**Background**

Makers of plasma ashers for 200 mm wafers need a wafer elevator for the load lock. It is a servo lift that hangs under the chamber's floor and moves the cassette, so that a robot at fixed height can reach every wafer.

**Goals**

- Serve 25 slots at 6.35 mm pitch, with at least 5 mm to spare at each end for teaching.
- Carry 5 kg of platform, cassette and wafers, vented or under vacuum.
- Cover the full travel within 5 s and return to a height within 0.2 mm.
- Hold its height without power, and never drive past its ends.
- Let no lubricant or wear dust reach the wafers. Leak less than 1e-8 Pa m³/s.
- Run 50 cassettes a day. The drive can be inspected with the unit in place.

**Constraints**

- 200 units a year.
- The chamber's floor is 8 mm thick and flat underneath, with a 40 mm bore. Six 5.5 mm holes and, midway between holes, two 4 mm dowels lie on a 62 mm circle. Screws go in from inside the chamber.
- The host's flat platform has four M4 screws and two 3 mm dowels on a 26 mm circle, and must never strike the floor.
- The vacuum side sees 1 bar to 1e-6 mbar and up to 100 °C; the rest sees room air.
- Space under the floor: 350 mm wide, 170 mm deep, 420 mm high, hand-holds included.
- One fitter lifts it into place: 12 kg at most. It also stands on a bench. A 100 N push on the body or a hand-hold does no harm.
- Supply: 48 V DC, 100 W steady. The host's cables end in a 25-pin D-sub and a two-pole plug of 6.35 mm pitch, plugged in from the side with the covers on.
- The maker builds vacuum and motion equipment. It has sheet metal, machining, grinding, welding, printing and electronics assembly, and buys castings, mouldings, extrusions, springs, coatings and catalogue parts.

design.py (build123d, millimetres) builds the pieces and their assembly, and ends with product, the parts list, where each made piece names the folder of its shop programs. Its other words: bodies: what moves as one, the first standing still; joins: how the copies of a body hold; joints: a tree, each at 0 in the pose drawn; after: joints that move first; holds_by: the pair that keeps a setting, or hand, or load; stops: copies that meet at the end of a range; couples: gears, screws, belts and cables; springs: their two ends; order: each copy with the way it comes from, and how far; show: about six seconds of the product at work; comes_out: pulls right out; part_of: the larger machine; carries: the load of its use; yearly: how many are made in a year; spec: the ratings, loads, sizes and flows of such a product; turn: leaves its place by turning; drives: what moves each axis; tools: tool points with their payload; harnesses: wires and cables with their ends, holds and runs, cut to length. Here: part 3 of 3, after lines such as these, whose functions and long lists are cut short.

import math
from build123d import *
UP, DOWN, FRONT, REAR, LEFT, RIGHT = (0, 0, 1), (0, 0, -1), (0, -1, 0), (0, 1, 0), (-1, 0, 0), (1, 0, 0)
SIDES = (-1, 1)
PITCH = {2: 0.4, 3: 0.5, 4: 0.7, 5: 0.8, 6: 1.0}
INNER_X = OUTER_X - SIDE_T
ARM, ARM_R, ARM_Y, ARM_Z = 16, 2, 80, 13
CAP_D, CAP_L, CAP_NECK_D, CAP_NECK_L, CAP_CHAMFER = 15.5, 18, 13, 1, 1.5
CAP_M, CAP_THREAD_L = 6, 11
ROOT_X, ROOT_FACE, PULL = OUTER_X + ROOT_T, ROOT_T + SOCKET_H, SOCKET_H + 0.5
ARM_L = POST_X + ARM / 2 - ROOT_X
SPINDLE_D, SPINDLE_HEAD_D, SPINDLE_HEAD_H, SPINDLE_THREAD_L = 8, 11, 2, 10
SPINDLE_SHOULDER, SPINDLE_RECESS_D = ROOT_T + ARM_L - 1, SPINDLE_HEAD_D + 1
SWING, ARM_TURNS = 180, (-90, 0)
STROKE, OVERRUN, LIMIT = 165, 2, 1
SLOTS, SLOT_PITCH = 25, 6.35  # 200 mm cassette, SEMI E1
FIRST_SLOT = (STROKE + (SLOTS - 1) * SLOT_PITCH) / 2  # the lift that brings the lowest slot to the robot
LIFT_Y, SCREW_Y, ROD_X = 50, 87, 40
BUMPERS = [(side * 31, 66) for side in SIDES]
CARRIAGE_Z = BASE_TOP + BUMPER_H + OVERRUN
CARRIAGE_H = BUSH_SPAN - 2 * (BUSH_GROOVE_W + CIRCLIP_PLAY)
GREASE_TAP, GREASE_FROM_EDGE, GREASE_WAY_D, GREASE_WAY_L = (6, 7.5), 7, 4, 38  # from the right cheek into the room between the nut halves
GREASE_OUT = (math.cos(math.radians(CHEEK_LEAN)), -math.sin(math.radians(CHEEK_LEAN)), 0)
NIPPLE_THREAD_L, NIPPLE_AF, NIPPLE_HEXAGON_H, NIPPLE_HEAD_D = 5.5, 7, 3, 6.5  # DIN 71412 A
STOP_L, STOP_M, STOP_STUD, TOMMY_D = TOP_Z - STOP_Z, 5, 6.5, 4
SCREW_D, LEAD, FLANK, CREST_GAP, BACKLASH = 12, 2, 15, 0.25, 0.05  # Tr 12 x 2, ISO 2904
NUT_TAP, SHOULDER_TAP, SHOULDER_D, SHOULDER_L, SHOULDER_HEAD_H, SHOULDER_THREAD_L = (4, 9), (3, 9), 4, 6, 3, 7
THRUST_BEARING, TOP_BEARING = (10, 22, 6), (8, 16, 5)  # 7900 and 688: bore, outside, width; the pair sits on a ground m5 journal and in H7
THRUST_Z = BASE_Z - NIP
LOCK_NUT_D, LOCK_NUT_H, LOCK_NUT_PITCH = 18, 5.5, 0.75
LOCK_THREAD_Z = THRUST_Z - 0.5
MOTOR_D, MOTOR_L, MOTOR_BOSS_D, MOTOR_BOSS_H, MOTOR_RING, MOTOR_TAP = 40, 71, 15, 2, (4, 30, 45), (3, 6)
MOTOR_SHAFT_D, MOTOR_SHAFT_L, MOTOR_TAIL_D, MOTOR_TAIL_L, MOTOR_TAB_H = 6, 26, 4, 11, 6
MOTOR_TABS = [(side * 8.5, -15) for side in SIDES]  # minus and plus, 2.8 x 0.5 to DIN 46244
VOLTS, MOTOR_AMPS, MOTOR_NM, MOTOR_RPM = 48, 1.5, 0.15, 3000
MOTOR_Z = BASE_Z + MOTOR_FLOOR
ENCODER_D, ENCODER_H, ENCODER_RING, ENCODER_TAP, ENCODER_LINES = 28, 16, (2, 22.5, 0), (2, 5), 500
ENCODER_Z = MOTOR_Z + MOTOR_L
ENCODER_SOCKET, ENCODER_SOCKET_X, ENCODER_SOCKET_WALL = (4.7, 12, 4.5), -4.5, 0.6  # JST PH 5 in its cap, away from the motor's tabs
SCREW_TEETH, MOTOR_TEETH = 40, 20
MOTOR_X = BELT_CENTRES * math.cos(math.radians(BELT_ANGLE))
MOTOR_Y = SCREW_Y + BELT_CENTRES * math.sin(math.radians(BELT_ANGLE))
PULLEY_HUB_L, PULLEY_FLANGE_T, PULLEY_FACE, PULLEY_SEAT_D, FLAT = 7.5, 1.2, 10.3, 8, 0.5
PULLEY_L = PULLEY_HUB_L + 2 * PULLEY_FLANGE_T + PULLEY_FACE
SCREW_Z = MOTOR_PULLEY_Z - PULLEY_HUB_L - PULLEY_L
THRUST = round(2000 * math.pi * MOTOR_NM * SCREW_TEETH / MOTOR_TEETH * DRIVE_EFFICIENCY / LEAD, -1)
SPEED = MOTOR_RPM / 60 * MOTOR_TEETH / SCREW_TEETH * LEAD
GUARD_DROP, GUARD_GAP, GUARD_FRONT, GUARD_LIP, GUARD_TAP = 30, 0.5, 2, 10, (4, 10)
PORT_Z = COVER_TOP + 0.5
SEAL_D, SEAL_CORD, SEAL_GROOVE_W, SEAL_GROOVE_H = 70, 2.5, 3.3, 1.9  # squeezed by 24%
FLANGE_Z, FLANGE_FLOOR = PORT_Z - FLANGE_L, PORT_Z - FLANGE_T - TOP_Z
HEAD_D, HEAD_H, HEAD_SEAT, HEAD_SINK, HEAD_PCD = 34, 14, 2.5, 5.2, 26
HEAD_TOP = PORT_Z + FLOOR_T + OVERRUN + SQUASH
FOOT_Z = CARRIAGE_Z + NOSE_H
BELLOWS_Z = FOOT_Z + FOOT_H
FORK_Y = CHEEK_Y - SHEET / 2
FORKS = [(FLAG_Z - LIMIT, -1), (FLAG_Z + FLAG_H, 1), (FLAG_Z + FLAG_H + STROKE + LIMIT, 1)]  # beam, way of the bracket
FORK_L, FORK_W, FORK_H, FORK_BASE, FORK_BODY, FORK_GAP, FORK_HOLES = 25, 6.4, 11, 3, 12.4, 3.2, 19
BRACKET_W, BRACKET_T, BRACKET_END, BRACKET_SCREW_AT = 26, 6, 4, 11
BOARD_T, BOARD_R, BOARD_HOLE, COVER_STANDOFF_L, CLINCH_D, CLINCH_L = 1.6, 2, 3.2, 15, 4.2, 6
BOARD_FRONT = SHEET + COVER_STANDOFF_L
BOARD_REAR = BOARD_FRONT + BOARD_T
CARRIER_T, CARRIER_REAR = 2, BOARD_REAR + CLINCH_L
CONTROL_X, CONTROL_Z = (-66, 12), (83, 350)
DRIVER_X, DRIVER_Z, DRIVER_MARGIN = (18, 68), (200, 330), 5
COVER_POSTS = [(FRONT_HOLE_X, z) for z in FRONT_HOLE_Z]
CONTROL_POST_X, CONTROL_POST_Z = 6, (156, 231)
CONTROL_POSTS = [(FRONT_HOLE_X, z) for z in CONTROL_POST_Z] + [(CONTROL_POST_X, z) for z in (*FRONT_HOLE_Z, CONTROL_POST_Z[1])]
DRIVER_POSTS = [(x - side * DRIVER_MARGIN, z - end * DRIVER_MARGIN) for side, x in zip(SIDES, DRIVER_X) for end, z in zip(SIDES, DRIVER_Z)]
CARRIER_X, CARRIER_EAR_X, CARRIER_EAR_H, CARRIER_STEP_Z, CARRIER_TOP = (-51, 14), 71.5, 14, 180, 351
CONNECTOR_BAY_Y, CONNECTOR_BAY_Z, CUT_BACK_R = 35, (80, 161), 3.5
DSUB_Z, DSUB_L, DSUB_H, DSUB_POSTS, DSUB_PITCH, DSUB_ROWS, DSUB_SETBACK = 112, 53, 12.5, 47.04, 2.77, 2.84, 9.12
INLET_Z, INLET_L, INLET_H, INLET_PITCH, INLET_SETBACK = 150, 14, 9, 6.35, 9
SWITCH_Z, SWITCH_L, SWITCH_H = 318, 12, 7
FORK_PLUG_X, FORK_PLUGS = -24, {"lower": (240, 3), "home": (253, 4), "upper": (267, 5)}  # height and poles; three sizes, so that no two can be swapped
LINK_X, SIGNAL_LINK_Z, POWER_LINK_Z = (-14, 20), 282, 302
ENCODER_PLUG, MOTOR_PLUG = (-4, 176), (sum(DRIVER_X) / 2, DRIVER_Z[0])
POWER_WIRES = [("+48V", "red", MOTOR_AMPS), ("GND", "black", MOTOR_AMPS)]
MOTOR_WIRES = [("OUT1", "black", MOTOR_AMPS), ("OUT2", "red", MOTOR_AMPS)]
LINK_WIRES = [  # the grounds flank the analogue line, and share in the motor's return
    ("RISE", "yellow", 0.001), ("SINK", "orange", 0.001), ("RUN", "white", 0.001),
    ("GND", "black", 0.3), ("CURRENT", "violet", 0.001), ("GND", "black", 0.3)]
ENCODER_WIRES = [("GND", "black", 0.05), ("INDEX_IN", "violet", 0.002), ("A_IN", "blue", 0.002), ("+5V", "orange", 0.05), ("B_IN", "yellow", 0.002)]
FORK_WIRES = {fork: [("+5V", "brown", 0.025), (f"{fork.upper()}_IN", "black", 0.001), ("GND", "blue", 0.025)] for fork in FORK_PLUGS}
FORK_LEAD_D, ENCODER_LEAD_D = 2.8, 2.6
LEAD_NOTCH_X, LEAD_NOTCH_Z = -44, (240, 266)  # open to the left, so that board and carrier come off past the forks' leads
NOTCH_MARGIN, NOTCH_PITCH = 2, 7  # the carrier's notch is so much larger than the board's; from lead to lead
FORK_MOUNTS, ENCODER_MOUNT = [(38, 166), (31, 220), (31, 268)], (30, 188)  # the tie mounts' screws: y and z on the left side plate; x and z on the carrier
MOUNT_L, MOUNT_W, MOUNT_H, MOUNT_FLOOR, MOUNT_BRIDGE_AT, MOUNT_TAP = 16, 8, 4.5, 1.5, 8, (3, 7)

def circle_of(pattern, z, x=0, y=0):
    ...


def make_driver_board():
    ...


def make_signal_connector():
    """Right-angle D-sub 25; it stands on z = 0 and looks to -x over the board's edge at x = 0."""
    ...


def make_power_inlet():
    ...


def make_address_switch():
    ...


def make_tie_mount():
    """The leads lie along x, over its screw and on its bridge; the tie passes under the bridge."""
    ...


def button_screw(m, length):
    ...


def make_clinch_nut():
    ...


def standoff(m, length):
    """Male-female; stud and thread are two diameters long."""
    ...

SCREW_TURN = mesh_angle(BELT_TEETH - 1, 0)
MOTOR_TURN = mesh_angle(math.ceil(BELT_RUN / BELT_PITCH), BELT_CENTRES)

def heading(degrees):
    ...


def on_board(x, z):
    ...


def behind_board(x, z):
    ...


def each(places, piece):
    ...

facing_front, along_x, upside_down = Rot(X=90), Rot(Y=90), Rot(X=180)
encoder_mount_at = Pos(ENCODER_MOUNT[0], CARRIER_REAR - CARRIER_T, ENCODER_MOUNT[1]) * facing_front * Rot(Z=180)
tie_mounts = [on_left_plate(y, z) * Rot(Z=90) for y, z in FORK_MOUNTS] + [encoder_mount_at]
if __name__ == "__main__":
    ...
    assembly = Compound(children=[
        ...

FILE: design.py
        Pos(DRIVER_X[0], BOARD_REAR, DRIVER_Z[0]) * facing_front * make_driver_board(),  # Driver board-1
        *each([on_board(x, z) for x, z in CONTROL_POSTS + DRIVER_POSTS], button_screw(3, 6)),  # Board screw
        *each([on_board(x, z) for x, z in COVER_POSTS], standoff(3, COVER_STANDOFF_L)),  # Cover standoff
        behind_board(CONTROL_X[0], DSUB_Z) * make_signal_connector(),  # Signal connector-1
        behind_board(CONTROL_X[0], INLET_Z) * make_power_inlet(),  # Power inlet-1
        on_board(CONTROL_X[0], SWITCH_Z) * make_address_switch(),  # Address switch-1

        *each(tie_mounts, make_tie_mount()),  # Tie mount
        *each([place * Pos(0, 0, MOUNT_FLOOR) for place in tie_mounts], button_screw(3, 6)),  # Tie mount screw
        encoder_mount_at * Pos(0, 0, -CARRIER_T) * upside_down * make_clinch_nut(),  # Clinch nut-1
    ])


# ---------------------------------------------------------------- product

ALUMINIUM, STAINLESS, FREE_STAINLESS, VACUUM_STEEL = "aluminium 6061-T6", "stainless steel 304", "stainless steel 303", "stainless steel 316L"
STRONG_STAINLESS = "stainless steel 17-4PH"  # bar as sold, aged to H1150
MOTOR = "brushed DC servo motor 40 x 71, 48 V 50 W, 0.15 N m at 3000 rpm"
ENCODER = f"optical kit encoder 28 x 16, {ENCODER_LINES} lines, 5 V, with JST PH 5 socket"
FIXED_BEARING = "angular contact bearing 7900, 10 x 22 x 6, 25 deg, matched for light preload, greased, sealed"
PAYLOAD_KG = 5


def made(name, material, finish, **more):
    return {name: {"folder": name.lower().replace(" ", "_"), "material": material, "finish": finish, **more}}


def unit(name, material, finish, grams, **more):
    return {"bought": name, "material": material, "finish": finish, "grams": grams, **more}


def stainless(name):
    return {"bought": name, "material": STAINLESS, "finish": "stainless"}


def thread(male, d, start, end, pitch=None):
    return {"male": male, "d": d, "pitch": pitch or PITCH[d], "from": start, "to": end}


def axial_thread(male, d, start, end, pitch=None):
    return thread(male, d, (0, 0, start), (0, 0, end), pitch)


def hub_threads(m, bore, hub_d):
    z = PULLEY_HUB_L / 2
    return [thread(False, m, (bore / 2, 0, z), (hub_d / 2, 0, z)), thread(False, m, (0, bore / 2, z), (0, hub_d / 2, z))]


def standoff_threads(m, length):
    return [axial_thread(True, m, 0, -2 * m), axial_thread(False, m, length, length - 2 * m)]


def copies(name, last, first=1):
    return [f"{name}-{k}" for k in range(first, last + 1)]


def put(names, way=None, travel=30, **more):
    step = {"put": [names] if isinstance(names, str) else names, **more}
    return {**step, "from": way, "travel": travel} if way else step


def arm_steps(k, out):
    inward = tuple(-v for v in out)
    post_way = FRONT if out == LEFT else UP
    return [
        {"group": f"root {k}", "steps": [put(f"Root plate-{k}"), put(f"Arm spindle-{k}", inward, 85)]},
        put(f"@root {k}", out), put(copies("Root screw", 2 * k, 2 * k - 1), out),
        {"group": f"arm {k}", "steps": [put(f"Arm-{k}"), *[put(f"{piece}-{k}", post_way) for piece in ("Post", "Post head", "Post screw")]]},
        put(f"@arm {k}", out, 80), put(f"Arm cap-{k}", out)]


POWER_AWG, SIGNAL_AWG = "AWG20", "AWG26"  # stranded and tinned, 300 V, 80 C
BOARDS_FIXED = "Board screw-1"  # every plug goes in from the front after this step
WIRE_Y = BOARD_FRONT - 6  # between the boards and the cover
LINK_L, LINK_BOW = 50, 15


def header(board_name, ref, **more):
    return {"board": f"{board_name} board-1", "ref": ref, **more}


def pin_to_pin(start, end, size, wires):
    return [[net, f"{start}.{pin}", f"{end}.{pin}", f"{size} {colour}", amps] for pin, (net, colour, amps) in enumerate(wires, 1)]


def link_harness(name, refs, size, wires, bow_z, **cover):
    """From board to board, in a bow that lets either plug be drawn."""
    return {"name": name, "after": BOARDS_FIXED,
            "ends": {"control": header("Control", refs[0]), "driver": header("Driver", refs[1])},
            "runs": [{"via": ["control", LINK_L, (sum(LINK_X) / 2, WIRE_Y, bow_z), "driver"], **cover}],
            "wires": pin_to_pin("control", "driver", size, wires)}


def motor_harness():
    """A twisted pair from a latching plug to two insulated receptacles. It bows away from the encoder's lead, and is too short to reach the bellows."""
    bow, breakout = (MOTOR_PLUG[0] + 5, WIRE_Y, 184), (MOTOR_PLUG[0], WIRE_Y, 172)
    tabs = {pole: {"on": "Motor case-1", "by": "spade 2.8", "at": (MOTOR_X + x, MOTOR_Y + y, ENCODER_Z + 0.5), "out": UP, "keyed": "red to the marked tab"}
            for pole, (x, y) in zip(("minus", "plus"), MOTOR_TABS)}
    return {"name": "Motor", "after": BOARDS_FIXED,
            "ends": {"driver": header("Driver", "J2"), **tabs},
            "holds": {"breakout": {"at": breakout, "along": (-1, 0, -2)}},
            "runs": [{"via": ["driver", 30, bow, "breakout"], "cover": "twisted"}, ["breakout", 29, "minus"], ["breakout", 24, "plus"]],
            "wires": [[net, f"driver.{pin}", f"{pole}.1", f"{POWER_AWG} {colour}", amps]
                      for pin, (pole, (net, colour, amps)) in enumerate(zip(tabs, MOTOR_WIRES), 1)]}


def encoder_harness():
    """Its tie keeps it off the bellows, the motor's wires and the edges of carrier and board. It has slack for the motor's slide."""
    mouth = (MOTOR_X + ENCODER_SOCKET_X, MOTOR_Y, ENCODER_Z + ENCODER_H + ENCODER_SOCKET[2])
    tie = (ENCODER_MOUNT[0] - MOUNT_BRIDGE_AT, CARRIER_REAR - CARRIER_T - MOUNT_H - ENCODER_LEAD_D / 2, ENCODER_MOUNT[1])
    over_board, over_edge = (CONTROL_POST_X, WIRE_Y, ENCODER_PLUG[1]), (mouth[0], tie[1] - 2, CARRIER_STEP_Z)
    return {"name": "Encoder", "after": BOARDS_FIXED,
            "ends": {"control": header("Control", "J5"), "encoder": {"on": "Encoder-1", "by": "JST PH 5", "at": mouth, "out": UP, "row": REAR}},
            "holds": {"tie": {"tie": "Tie mount-4", "at": tie, "along": RIGHT}},
            "runs": [{"via": ["control", 35, over_board, "tie", 38, over_edge, "encoder"], "cover": "twisted"}],
            "wires": pin_to_pin("control", "encoder", SIGNAL_AWG, ENCODER_WIRES)}

def fork_harness():
    """The forks' own leads, tied to the left side plate on the bench, in front of the flag's way and of the window. Each has slack for its fork's setting."""
    bridge, ends = MOUNT_H - INNER_X, {}
    for k, (fork, (z, _)) in enumerate(zip(FORK_PLUGS, FORKS), 1):
        ends[fork] = {"on": f"Optical fork-{k}", "by": "lead", "at": (BRACKET_T + FORK_BASE / 2 - INNER_X, FORK_Y - FORK_L / 2, z), "out": FRONT}
        ends[f"{fork} plug"] = header("Control", f"J{5 + k}", after=BOARDS_FIXED)
    ties = {f"tie {k}": {"tie": f"Tie mount-{k}", "at": (bridge + leads * FORK_LEAD_D / 2, y, z + MOUNT_BRIDGE_AT), "along": UP}
            for k, (leads, (y, z)) in enumerate(zip((2, 2, 1), FORK_MOUNTS), 1)}
    past_dsub, past_inlet = (CARRIER_X[0] + FORK_LEAD_D, CONNECTOR_BAY_Y, DSUB_Z + DSUB_L / 2), (bridge + FORK_LEAD_D / 2, CONNECTOR_BAY_Y, INLET_Z)
    heights = [sum(LEAD_NOTCH_Z) / 2 + k * NOTCH_PITCH for k in (-1, 0, 1)]
    notch = {fork: [(bridge, BOARD_REAR, z), (LEAD_NOTCH_X, WIRE_Y, z)] for fork, z in zip(FORK_PLUGS, heights)}
    return {"name": "Forks", "after": "Tie mount screw-1", "ends": ends, "holds": ties,
            "runs": [["lower", 77, past_dsub, "tie 1"], ["home", 51, past_inlet, "tie 1"], ["tie 1", 55, "tie 2"],
                     ["tie 2", 58, *notch["lower"], "lower plug"], ["tie 2", 65, *notch["home"], "home plug"],
                     ["upper", 31, "tie 3", 61, *notch["upper"], "upper plug"]],
            "cables": [{"kind": "3x0.14 grey cable", "d": FORK_LEAD_D, "from": fork, "to": f"{fork} plug",
                        "cores": [[net, str(pin), str(pin), colour, amps] for pin, (net, colour, amps) in enumerate(cores, 1)]}
                       for fork, cores in FORK_WIRES.items()]}


ARM_SIDES = [(1, "left", LEFT), (2, "right", RIGHT)]
SWING_ENDS = {k: [end * SWING / 2 - swung for end in SIDES] for k, swung in enumerate(ARM_TURNS, 1)}
CLINCHED = copies("Clinch standoff", len(COVER_POSTS + CONTROL_POSTS + DRIVER_POSTS)) + ["Clinch nut-1"]
ON_CONTROL_FRONT, ON_CONTROL_REAR = ["Address switch-1"], ["Signal connector-1", "Power inlet-1"]

product = {
    "name": "Process chamber wafer elevator",
    "yearly": 200,
    # It indexes the cassette in the load lock: it touches no wafer and meets no plasma. The platform, with its levelling screws, is the host's.
    # The posts are the handles that it is lifted into place by; laid level, they steady it on the bench.
    "part_of": "load-lock asher for 200 mm wafers",
    "pieces": {
        **made("Cover", STAINLESS, "brushed stainless"),
        **made("Left side plate", ALUMINIUM, "anodised aluminium"),
        **made("Right side plate", ALUMINIUM, "anodised aluminium"),
        **made("Base plate", ALUMINIUM, "anodised aluminium"),
        **made("Top plate", ALUMINIUM, "anodised aluminium", threads=[thread(False, STOP_M, (x, y, 0), (x, y, FLANGE_FLOOR)) for x, y in BUMPERS]),
        **made("Back plate", ALUMINIUM, "anodised aluminium"),
        **made("Belt guard", STAINLESS, "stainless"),
        **made("Root plate", ALUMINIUM, "anodised aluminium"),
        **made("Arm spindle", STRONG_STAINLESS, "stainless", threads=[axial_thread(True, CAP_M, SPINDLE_SHOULDER + 2, SPINDLE_SHOULDER + SPINDLE_THREAD_L)]),
        **made("Arm", ALUMINIUM, "anodised aluminium"),
        **made("Arm cap", ALUMINIUM, "anodised aluminium", threads=[axial_thread(False, CAP_M, 0, CAP_THREAD_L)]),
        **made("Post", ALUMINIUM, "anodised aluminium"),
        **made("Post head", FREE_STAINLESS, "stainless"),
        **made("Guide rod", "hardened shaft steel", "ground steel"),
        **made("Carriage", ALUMINIUM, "anodised aluminium"),
        **made("Stop post", ALUMINIUM, "anodised aluminium", threads=[axial_thread(True, STOP_M, STOP_L + 1.6, STOP_L + STOP_STUD)]),
        **made("Lead screw", FREE_STAINLESS, "stainless", threads=[axial_thread(True, THRUST_BEARING[0], PULLEY_L, LOCK_THREAD_Z - SCREW_Z, LOCK_NUT_PITCH)]),
        **made("Nut half", "bronze CuSn12", "bronze"),
        **made("Nut spring", "spring steel", "spring steel"),
        **made("Bearing spacer", FREE_STAINLESS, "stainless"),
        **made("Drip cup", FREE_STAINLESS, "stainless"),
        **made("Bearing cap", ALUMINIUM, "anodised aluminium"),
        **made("Port flange", VACUUM_STEEL, "stainless"),
        **made("Steady bush", "PEEK", "#c2b49a plastic"),
        **made("Bellows", STRONG_STAINLESS, "stainless"),
        **made("Bellows foot", VACUUM_STEEL, "stainless"),
        **made("Lift shaft", VACUUM_STEEL, "stainless"),
        **made("Lift head", ALUMINIUM, "aluminium"),
        **made("Flag", STAINLESS, "blackened steel"),
        **made("Fork bracket", ALUMINIUM, "anodised aluminium"),
        **made("Board carrier", "aluminium 5052-H32", "aluminium"),
        **made("Control board", "FR4", "green plastic"),
        **made("Driver board", "FR4", "green plastic"),
        "Motor case": unit(MOTOR, "steel", "black paint", 450, threads=[
            *[thread(False, MOTOR_TAP[0], (x, y, z), (x, y, z + MOTOR_TAP[1])) for x, y, z in circle_of(MOTOR_RING, 0)],
            *[thread(False, ENCODER_TAP[0], (x, y, z), (x, y, z - ENCODER_TAP[1])) for x, y, z in circle_of(ENCODER_RING, MOTOR_L)]]),
        "Motor shaft": unit(MOTOR, "steel", "steel", 22),
        "Encoder": unit(ENCODER, "PBT-GF30", "dark grey plastic", 14),
        "Code wheel": unit(ENCODER, "aluminium", "aluminium", 1),
        "Motor pulley": unit("timing pulley HTD 3M, 20 teeth, 9 mm belt, bore 6", "aluminium 6061", "aluminium", 10.6, threads=hub_threads(3, MOTOR_SHAFT_D, 14)),
        "Screw pulley": unit("timing pulley HTD 3M, 40 teeth, 9 mm belt, bore 8", "aluminium 6061", "aluminium", 46, threads=hub_threads(4, PULLEY_SEAT_D, 26)),
        "Belt": unit("timing belt round-tooth 3 mm, 9 wide, endless, 240 long, 80 teeth", "rubber", "black rubber", 4.7, flexible=True),
        "Ball bush": unit("linear ball bush 12 x 21 x 57, long, with wipers, 657 N", "bearing steel", "ground steel", 80),
        "Circlip": unit("shaft circlip DIN 471 21 x 1.2, groove 20 x 1.3", "spring steel", "blackened spring steel", 1.4, flexible=True),
        "Retaining ring": unit("spiral retaining ring in a bore 28, groove 29.4 x 1.3, two turns", "stainless steel 316", "stainless", 1.8, flexible=True),
        "Fixed bearing inner": unit(FIXED_BEARING, "bearing steel 100Cr6", "ground steel", 5.5),
        "Fixed bearing outer": unit(FIXED_BEARING, "bearing steel 100Cr6", "ground steel", 5),
        "Bearing shim": unit("shim ring 16 x 22 x 0.3, steel, DIN 988", "steel", "steel", 0.4),
        "Port seal": {"bought": f"ORING {SEAL_D}x{SEAL_CORD}", "material": "rubber FKM", "finish": "black rubber"},
        "Top bearing inner": {"bought": "BEARING 688"},
        "Top bearing outer": {"bought": "BEARING 688"},
        "Bumper": unit("urethane bumper 12 x 10 with washer, screw hole M3, 90 Shore A", "rubber PU", "black rubber", 1),
        "Optical fork": unit("slotted optical sensor, 3.2 gap, logic output, 5 V, with lead 3 x 0.14 mm2", "PC", "black plastic", 3),
        "Signal connector": unit("D-sub connector, 25 pins, right angle, with jack posts and board locks", "steel", "zinc steel", 16),
        "Power inlet": unit("power connector, 2 poles, 6.35 pitch, right angle, 48 V 10 A", "PA6", "#eee9d8 plastic", 3),
        "Address switch": unit("DIP switch, 4 poles, side keys, 24 V 25 mA", "PBT-GF30", "red plastic", 1),
        "Tie mount": unit("anchor mount for cable ties to 2.5 wide, 16 x 8, screw M3", "PA6", "white plastic", 0.3),
        "Guard standoff": unit("male-female hexagon standoff M4 x 30 + 8, 7 across flats, brass", "brass", "nickel", 10.8, threads=standoff_threads(4, GUARD_DROP)),
        "Cover standoff": unit("male-female hexagon standoff M3 x 15 + 6, 5.5 across flats, brass", "brass", "nickel", 3.3, threads=standoff_threads(3, COVER_STANDOFF_L)),
        "Clinch standoff": {"bought": "STANDOFF M3x6"},
        "Clinch nut": {"bought": "CLINCH M3"},
        "Shoulder screw": unit("shoulder screw 4 x 6, M3, 12.9", "alloy steel 12.9", "blackened steel", 1.7, threads=[axial_thread(True, 3, -1.5, -SHOULDER_THREAD_L)]),
        "Lock nut": unit("precision lock nut M10 x 0.75, 18 x 5.5, radial screws", "alloy steel 42CrMo4", "blackened steel", 7,
                         threads=[axial_thread(False, THRUST_BEARING[0], 0, LOCK_NUT_H, LOCK_NUT_PITCH)]),
        "Grease nipple": unit("grease nipple M6, DIN 71412 A, straight", "zinc steel", "zinc steel", 3.1,
                              threads=[axial_thread(True, GREASE_TAP[0], -NIPPLE_THREAD_L, 0)]),
        "Vented screw": unit("vented socket cap screw M5 x 12, silver plated", "stainless steel 316", "stainless", 3.6, threads=[axial_thread(True, 5, 0, -12)]),
        "Frame screw": stainless("ISO4762 M5x16"),
        "Rod screw": stainless("ISO4762 M5x16"),
        "Flange screw": stainless("ISO4762 M5x12"),
        "Foot screw": stainless("ISO4762 M4x20"),
        "Root screw": stainless("ISO4762 M4x16"),
        "Post screw": stainless("ISO4762 M4x12"),
        "Nut screw": stainless("ISO4762 M4x12"),
        "Bracket screw": stainless("ISO4762 M3x12"),
        "Bumper screw": stainless("ISO4762 M3x10"),
        "Bearing cap screw": stainless("ISO4762 M3x10"),
        "Motor screw": stainless("ISO4762 M3x10"),
        "Fork screw": stainless("ISO4762 M3x8"),
        "Encoder screw": stainless("ISO4762 M2x20"),
        "Back screw": stainless("ISO10642 M4x16"),
        "Carrier screw": stainless("ISO7380 M4x8"),
        "Guard screw": stainless("ISO7380 M4x6"),
        "Cover screw": stainless("ISO7380 M3x6"),
        "Flag screw": stainless("ISO7380 M3x6"),
        "Board screw": stainless("ISO7380 M3x6"),
        "Tie mount screw": stainless("ISO7380 M3x6"),
        "Rod set screw": stainless("ISO4026 M4x8"),
        "Screw pulley set screw": stainless("ISO4026 M4x8"),
        "Motor pulley set screw": stainless("ISO4026 M3x4"),
        "Motor washer": stainless("ISO7089 M3"),
        "Bracket washer": stainless("ISO7089 M3"),
        "Frame dowel": stainless("ISO2338 4x16"),
    },
    "bodies": {
        "frame": ["Base plate-1"],
        "carriage": [  # the lower nut half floats along the screw on its spring, and the bushes between their circlips
            "Carriage-1", "Grease nipple-1", *copies("Ball bush", 2), *copies("Circlip", 4), *copies("Nut half", 2), "Nut spring-1", *copies("Nut screw", 2),
            *copies("Shoulder screw", 2), "Flag-1", *copies("Flag screw", 2), "Bellows foot-1", *copies("Foot screw", 3), "Lift shaft-1",
            "Lift head-1", "Vented screw-1"],
        "lead screw": [  # balls and cages go with the inner rings, and the top ring is a sliding fit
            "Lead screw-1", "Drip cup-1", *copies("Fixed bearing inner", 2), "Top bearing inner-1", "Bearing spacer-1", "Lock nut-1",
            "Screw pulley-1", *copies("Screw pulley set screw", 2)],
        "rotor": ["Motor shaft-1", "Code wheel-1", "Motor pulley-1", *copies("Motor pulley set screw", 2)],
        **{f"{name} arm": [f"{piece}-{k}" for piece in ("Arm", "Post", "Post head", "Post screw")] for k, name, _ in ARM_SIDES},
        **{f"{name} cap": [f"Arm cap-{k}"] for k, name, _ in ARM_SIDES},
    },
    "joins": [
        ["Lift shaft-1", "Bellows foot-1", "weld"],  # TIG, on the vacuum side
        ["Bellows-1", "Port flange-1", "weld"],  # by laser, on the lip; the like weld to the foot stands under springs
        ["Steady bush-1", "Port flange-1", "press"],  # the retaining ring keeps it when heat has eased the fit
        ["Port seal-1", "Port flange-1", "rests"],  # it lies in its groove until the chamber's floor closes that
        *[[f"Frame dowel-{k}", "Base plate-1", "press"] for k in (1, 2, 5, 6)],
        *[[f"Frame dowel-{k}", "Top plate-1", "press"] for k in (3, 4, 7, 8)],
        *[[inner, "Lead screw-1", "press"] for inner in copies("Fixed bearing inner", 2)],
        ["Top bearing outer-1", "Top plate-1", "press"],
        ["Code wheel-1", "Motor shaft-1", "press"],
        *[[f"Post-{k}", f"Arm-{k}", "weld"] for k in (1, 2)],  # TIG, dressed flush
        *[[f"Arm spindle-{k}", f"Root plate-{k}", "press"] for k in (1, 2)],
        *[[part, "Board carrier-1", "press"] for part in CLINCHED],  # self-clinching: the sheet flows into a groove under the head
        *[[part, "Control board-1", "solder"] for part in ON_CONTROL_FRONT + ON_CONTROL_REAR],
    ],
    "joints": [
        {"name": "lift", "type": "slide", "on": "frame", "moves": "carriage", "at": (ROD_X, SCREW_Y, CARRIAGE_Z + CARRIAGE_H / 2), "axis": UP,
         "range": (-OVERRUN, STROKE + OVERRUN)},
        {"name": "screw", "type": "hinge", "on": "frame", "moves": "lead screw", "at": (0, SCREW_Y, THRUST_Z + THRUST_BEARING[2]), "axis": UP},
        {"name": "motor", "type": "hinge", "on": "frame", "moves": "rotor", "at": (MOTOR_X, MOTOR_Y, MOTOR_Z), "axis": UP},
        *[{"name": f"{name} lock", "type": "screw", "on": "frame", "moves": f"{name} cap", "at": (out[0] * (ROOT_X + ARM_L), ARM_Y, ARM_Z), "axis": out,
           "pitch": PITCH[CAP_M], "range": (0, 360 * SPINDLE_THREAD_L / PITCH[CAP_M]), "comes_out": True} for _, name, out in ARM_SIDES],
        *[{"name": f"{name} swivel", "type": "turn-slide", "on": "frame", "moves": f"{name} arm", "at": (out[0] * ROOT_X, ARM_Y, ARM_Z), "axis": out,
           "range": {"slide": (0, PULL), "turn": SWING_ENDS[k]}, "after": {f"{name} lock": 360 * PULL / PITCH[CAP_M], f"{name} swivel.slide": PULL},
           "holds_by": [f"Root plate-{k}", f"Arm-{k}"]} for k, name, out in ARM_SIDES],
    ],
    "stops": [
        {"joint": "lift", "at": -OVERRUN, "between": ["Carriage-1", "Bumper-1"]},
        {"joint": "lift", "at": STROKE + OVERRUN, "between": ["Carriage-1", "Bumper-3"]},
        *[{"joint": f"{name} swivel.turn", "at": end, "between": [f"Arm-{k}", f"Root plate-{k}"]} for k, name, _ in ARM_SIDES for end in SWING_ENDS[k]],
    ],
    "couples": [
        *[{"follows": "screw", "drive": "lift", "ratio": -360 / LEAD, "between": ["Lead screw-1", half]} for half in copies("Nut half", 2)],
        {"follows": "motor", "drive": "screw", "ratio": SCREW_TEETH / MOTOR_TEETH, "between": ["Motor pulley-1", "Screw pulley-1"], "belt": "Belt-1"},
    ],
    # The thread locks itself at a lead angle of 3.3 degrees, so the lift has no brake.
    # The ratings hold for lifting; pulling down against the vacuum, the nut's spring takes 60 N off both
    "drives": [{"joint": "lift", "by": ["Motor case-1", "Motor shaft-1"], "rated": THRUST, "peak": 2 * THRUST, "speed": SPEED, "brake": False}],
    "tools": [{"on": "Lift head-1", "at": (0, LIFT_Y, HEAD_TOP), "payload_kg": PAYLOAD_KG}],
    "carries": [{"on": ["Lift head-1"], "newtons": 10 * PAYLOAD_KG}],
    "springs": [{"copy": "Bellows-1", "from": ["frame", (0, LIFT_Y, FLANGE_Z)], "to": ["carriage", (0, LIFT_Y, BELLOWS_Z)]}],
    # Supply: 48 V DC, 1.5 A from the host, behind its stop button, at the power inlet (control J1); fused at 3 A on that board, with a soft start.
    # It is extra-low voltage and has no protective earth. Logic: 5 V, 0.3 A from the control board's converter.
    # Commands, enable, ready and at-home lines end at the 25-pin connector (control J3). Both outer cables are the host's; J4 takes only the programmer.
    # Power link: control J2 to driver J1, VH 2. Motor: H-bridge, limited to 3.1 A, from driver J2, VH 2, to the motor's tabs.
    # Signal link: control J9 to driver J3, PH 6: rise and sink pulses, each blocked by the fork ahead and without enable; run; the motor's current.
    # Encoder: control J5 to its socket, PH 5. Lower limit, home and upper limit: their own leads to control J6, J7 and J8, PH 3, 4 and 5.
    # Nothing electric rides on the carriage or the arms, so no lead is flexed at work.
    # Interlocks: the host's slit valve and robot act through enable; without it the bridge shorts the motor, and a move ends in a fault.
    # Cover and belt guard are screwed on and have no switch.
    "harnesses": [
        link_harness("Power link", ("J2", "J1"), POWER_AWG, POWER_WIRES, POWER_LINK_Z + LINK_BOW, cover="twisted"),
        link_harness("Signal link", ("J9", "J3"), SIGNAL_AWG, LINK_WIRES, SIGNAL_LINK_Z - LINK_BOW),
        motor_harness(),
        encoder_harness(),
        fork_harness(),
    ],
    # Threadlocker goes on the set screws, the stop posts and the screws of motor, nut, flag, bumpers, bellows foot and flange, and on none in the vacuum.
    # The lock nut is tightened with 4 N m at most.
    "order": [
        put("Base plate-1"), put(copies("Frame dowel", 2), LEFT), put(copies("Frame dowel", 6, 5), RIGHT),
        put(copies("Bumper", 2), UP), put(copies("Bumper screw", 2), UP),
        {"group": "carriage", "steps": [
            put("Carriage-1"), put("Grease nipple-1", GREASE_OUT), put(copies("Ball bush", 2), UP, 60),
            put(copies("Circlip", 2), DOWN), put(copies("Circlip", 4, 3), UP), put("Flag-1", FRONT), put(copies("Flag screw", 2), FRONT),
            put("Nut half-1", UP), put(copies("Nut screw", 2), UP), put("Nut spring-1", DOWN, 40), put("Nut half-2", DOWN), put(copies("Shoulder screw", 2), DOWN),
            put("Lead screw-1", DOWN, 280, lead=LEAD, at=(0, SCREW_Y, CARRIAGE_Z)), put("Drip cup-1", DOWN, 50)]},
        put("@carriage", UP, 60), put("Bearing shim-1", DOWN, 45), *[put([f"Fixed bearing inner-{k}", f"Fixed bearing outer-{k}"], DOWN, 45) for k in (2, 1)],
        put("Bearing spacer-1", DOWN, 35), put("Lock nut-1", DOWN, 35),
        put("Bearing cap-1", DOWN, 35), put(copies("Bearing cap screw", 4), DOWN),
        {"group": "motor", "steps": [put(["Motor case-1", "Motor shaft-1"]), put(["Encoder-1", "Code wheel-1"], UP), put(copies("Encoder screw", 2), UP)]},
        put("@motor", UP, 50), put(copies("Motor washer", 4), DOWN), put(copies("Motor screw", 4), DOWN),
        {"group": "belt drive", "steps": [put(["Screw pulley-1", "Motor pulley-1"]), put("Belt-1", in_place="wound")]},  # it is looped over both
        put("@belt drive", DOWN), *[put(f"Screw pulley set screw-{k + 1}", heading(SCREW_TURN + 90 * k), 15) for k in range(2)],
        *[put(f"Motor pulley set screw-{k + 1}", heading(MOTOR_TURN - 90 * k), 20) for k in range(2)],
        put(copies("Guide rod", 2), UP, 80), put(copies("Rod screw", 2), DOWN),
        {"group": "top", "steps": [
            put("Top plate-1"), put(copies("Frame dowel", 4, 3), LEFT), put(copies("Frame dowel", 8, 7), RIGHT),
            put(["Top bearing inner-1", "Top bearing outer-1"], DOWN),
            put(copies("Stop post", 2), DOWN), put(copies("Bumper", 4, 3), DOWN), put(copies("Bumper screw", 4, 3), DOWN)]},
        put("@top", UP, 80),
        {"group": "left side", "steps": [
            put("Left side plate-1"), put(copies("Fork bracket", 3), RIGHT), put(copies("Bracket washer", 6), LEFT),
            put(copies("Bracket screw", 6), LEFT), put(copies("Optical fork", 3), RIGHT), put(copies("Fork screw", 6), RIGHT),
            put(copies("Tie mount", 3), RIGHT), put(copies("Tie mount screw", 3), RIGHT)]},
        put("@left side", LEFT), put(copies("Frame screw", 4), LEFT), put("Right side plate-1", RIGHT), put(copies("Frame screw", 8, 5), RIGHT),
        put(copies("Rod set screw", 2), REAR),
        {"group": "feedthrough", "steps": [
            put("Bellows foot-1"), put("Lift shaft-1", UP), put("Bellows-1", UP, 260), put("Port flange-1", UP),
            put("Steady bush-1", UP, 100), put("Retaining ring-1", in_place="wound")]},  # a spiral ring is wound into its groove
        put("@feedthrough", UP, 280), put(copies("Foot screw", 3), DOWN, 50),
        put(copies("Flange screw", 2), path=[(0, 0, -20), (0, 60, 0)]), put(copies("Flange screw", 4, 3), path=[(0, 0, -20), (0, -60, 0)]),
        put("Lift head-1", UP), put("Vented screw-1", UP), put("Port seal-1", UP),
        put(copies("Guard standoff", 4), DOWN), put("Belt guard-1", DOWN), put(copies("Guard screw", 4), DOWN, 20),
        {"group": "carrier", "steps": [put("Board carrier-1"), put(CLINCHED, REAR), put("Tie mount-4", FRONT), put("Tie mount screw-4", FRONT)]},
        put("@carrier", FRONT), put(copies("Carrier screw", 4), FRONT), put(copies("Carrier screw", 6, 5), UP),
        {"group": "control", "steps": [put("Control board-1"), put(ON_CONTROL_FRONT, FRONT), put(ON_CONTROL_REAR, REAR)]},
        put("@control", FRONT, 40), put("Driver board-1", FRONT),
        put(copies("Board screw", len(CONTROL_POSTS + DRIVER_POSTS)) + copies("Cover standoff", 2), FRONT),
        put("Back plate-1", REAR), put(copies("Back screw", 6), REAR),
        *arm_steps(1, LEFT), *arm_steps(2, RIGHT),
        put("Cover-1", FRONT, 120), put(copies("Cover screw", 2), LEFT, 15), put(copies("Cover screw", 4, 3), RIGHT, 15),
    ],
    "show": [
        {"move": {"lift": STROKE}, "seconds": STROKE / SPEED},
        *[{"move": {"lift": FIRST_SLOT - slot * SLOT_PITCH}, "seconds": 0.4} for slot in range(3)],
        {"move": {"lift": 0}, "seconds": 3},
    ],
    "spec": {
        "size": [2 * (ROOT_X + ARM_L + CAP_L), None, HEAD_TOP],
        "grams": 9000,
        "mates": [["Port flange-1", "KF40 port", (0, LIFT_Y, PORT_Z), UP], ["Lift head-1", f"PCD {HEAD_PCD}", (0, LIFT_Y, HEAD_TOP), UP]],
        "vacuum": ["Port flange-1", "Bellows-1", "Bellows foot-1"],
        "wetted": ["Port flange-1", "Bellows-1", "Bellows foot-1", "Lift shaft-1", "Steady bush-1", "Retaining ring-1", "Lift head-1", "Vented screw-1",
                   "Port seal-1"],
        "meets": ["air", "N2", "O2"],
        "mbar": 1e-6,
        "wafer": 200,
        "range_c": [15, 100],  # of the vacuum side; motor and boards need room air
        "volts": VOLTS,
        "watts": 75,
        "rpm": MOTOR_RPM,
        "work": [{"drive": "lift", "by": "motor", "out": "lift", "travel": STROKE, "newtons": 150, "rated": THRUST}],
        "loads": [{"on": "Bellows foot-1", "newtons": 102, "way": UP, "at": (0, LIFT_Y, FOOT_Z)}],  # air pressure on the bellows
    },
}
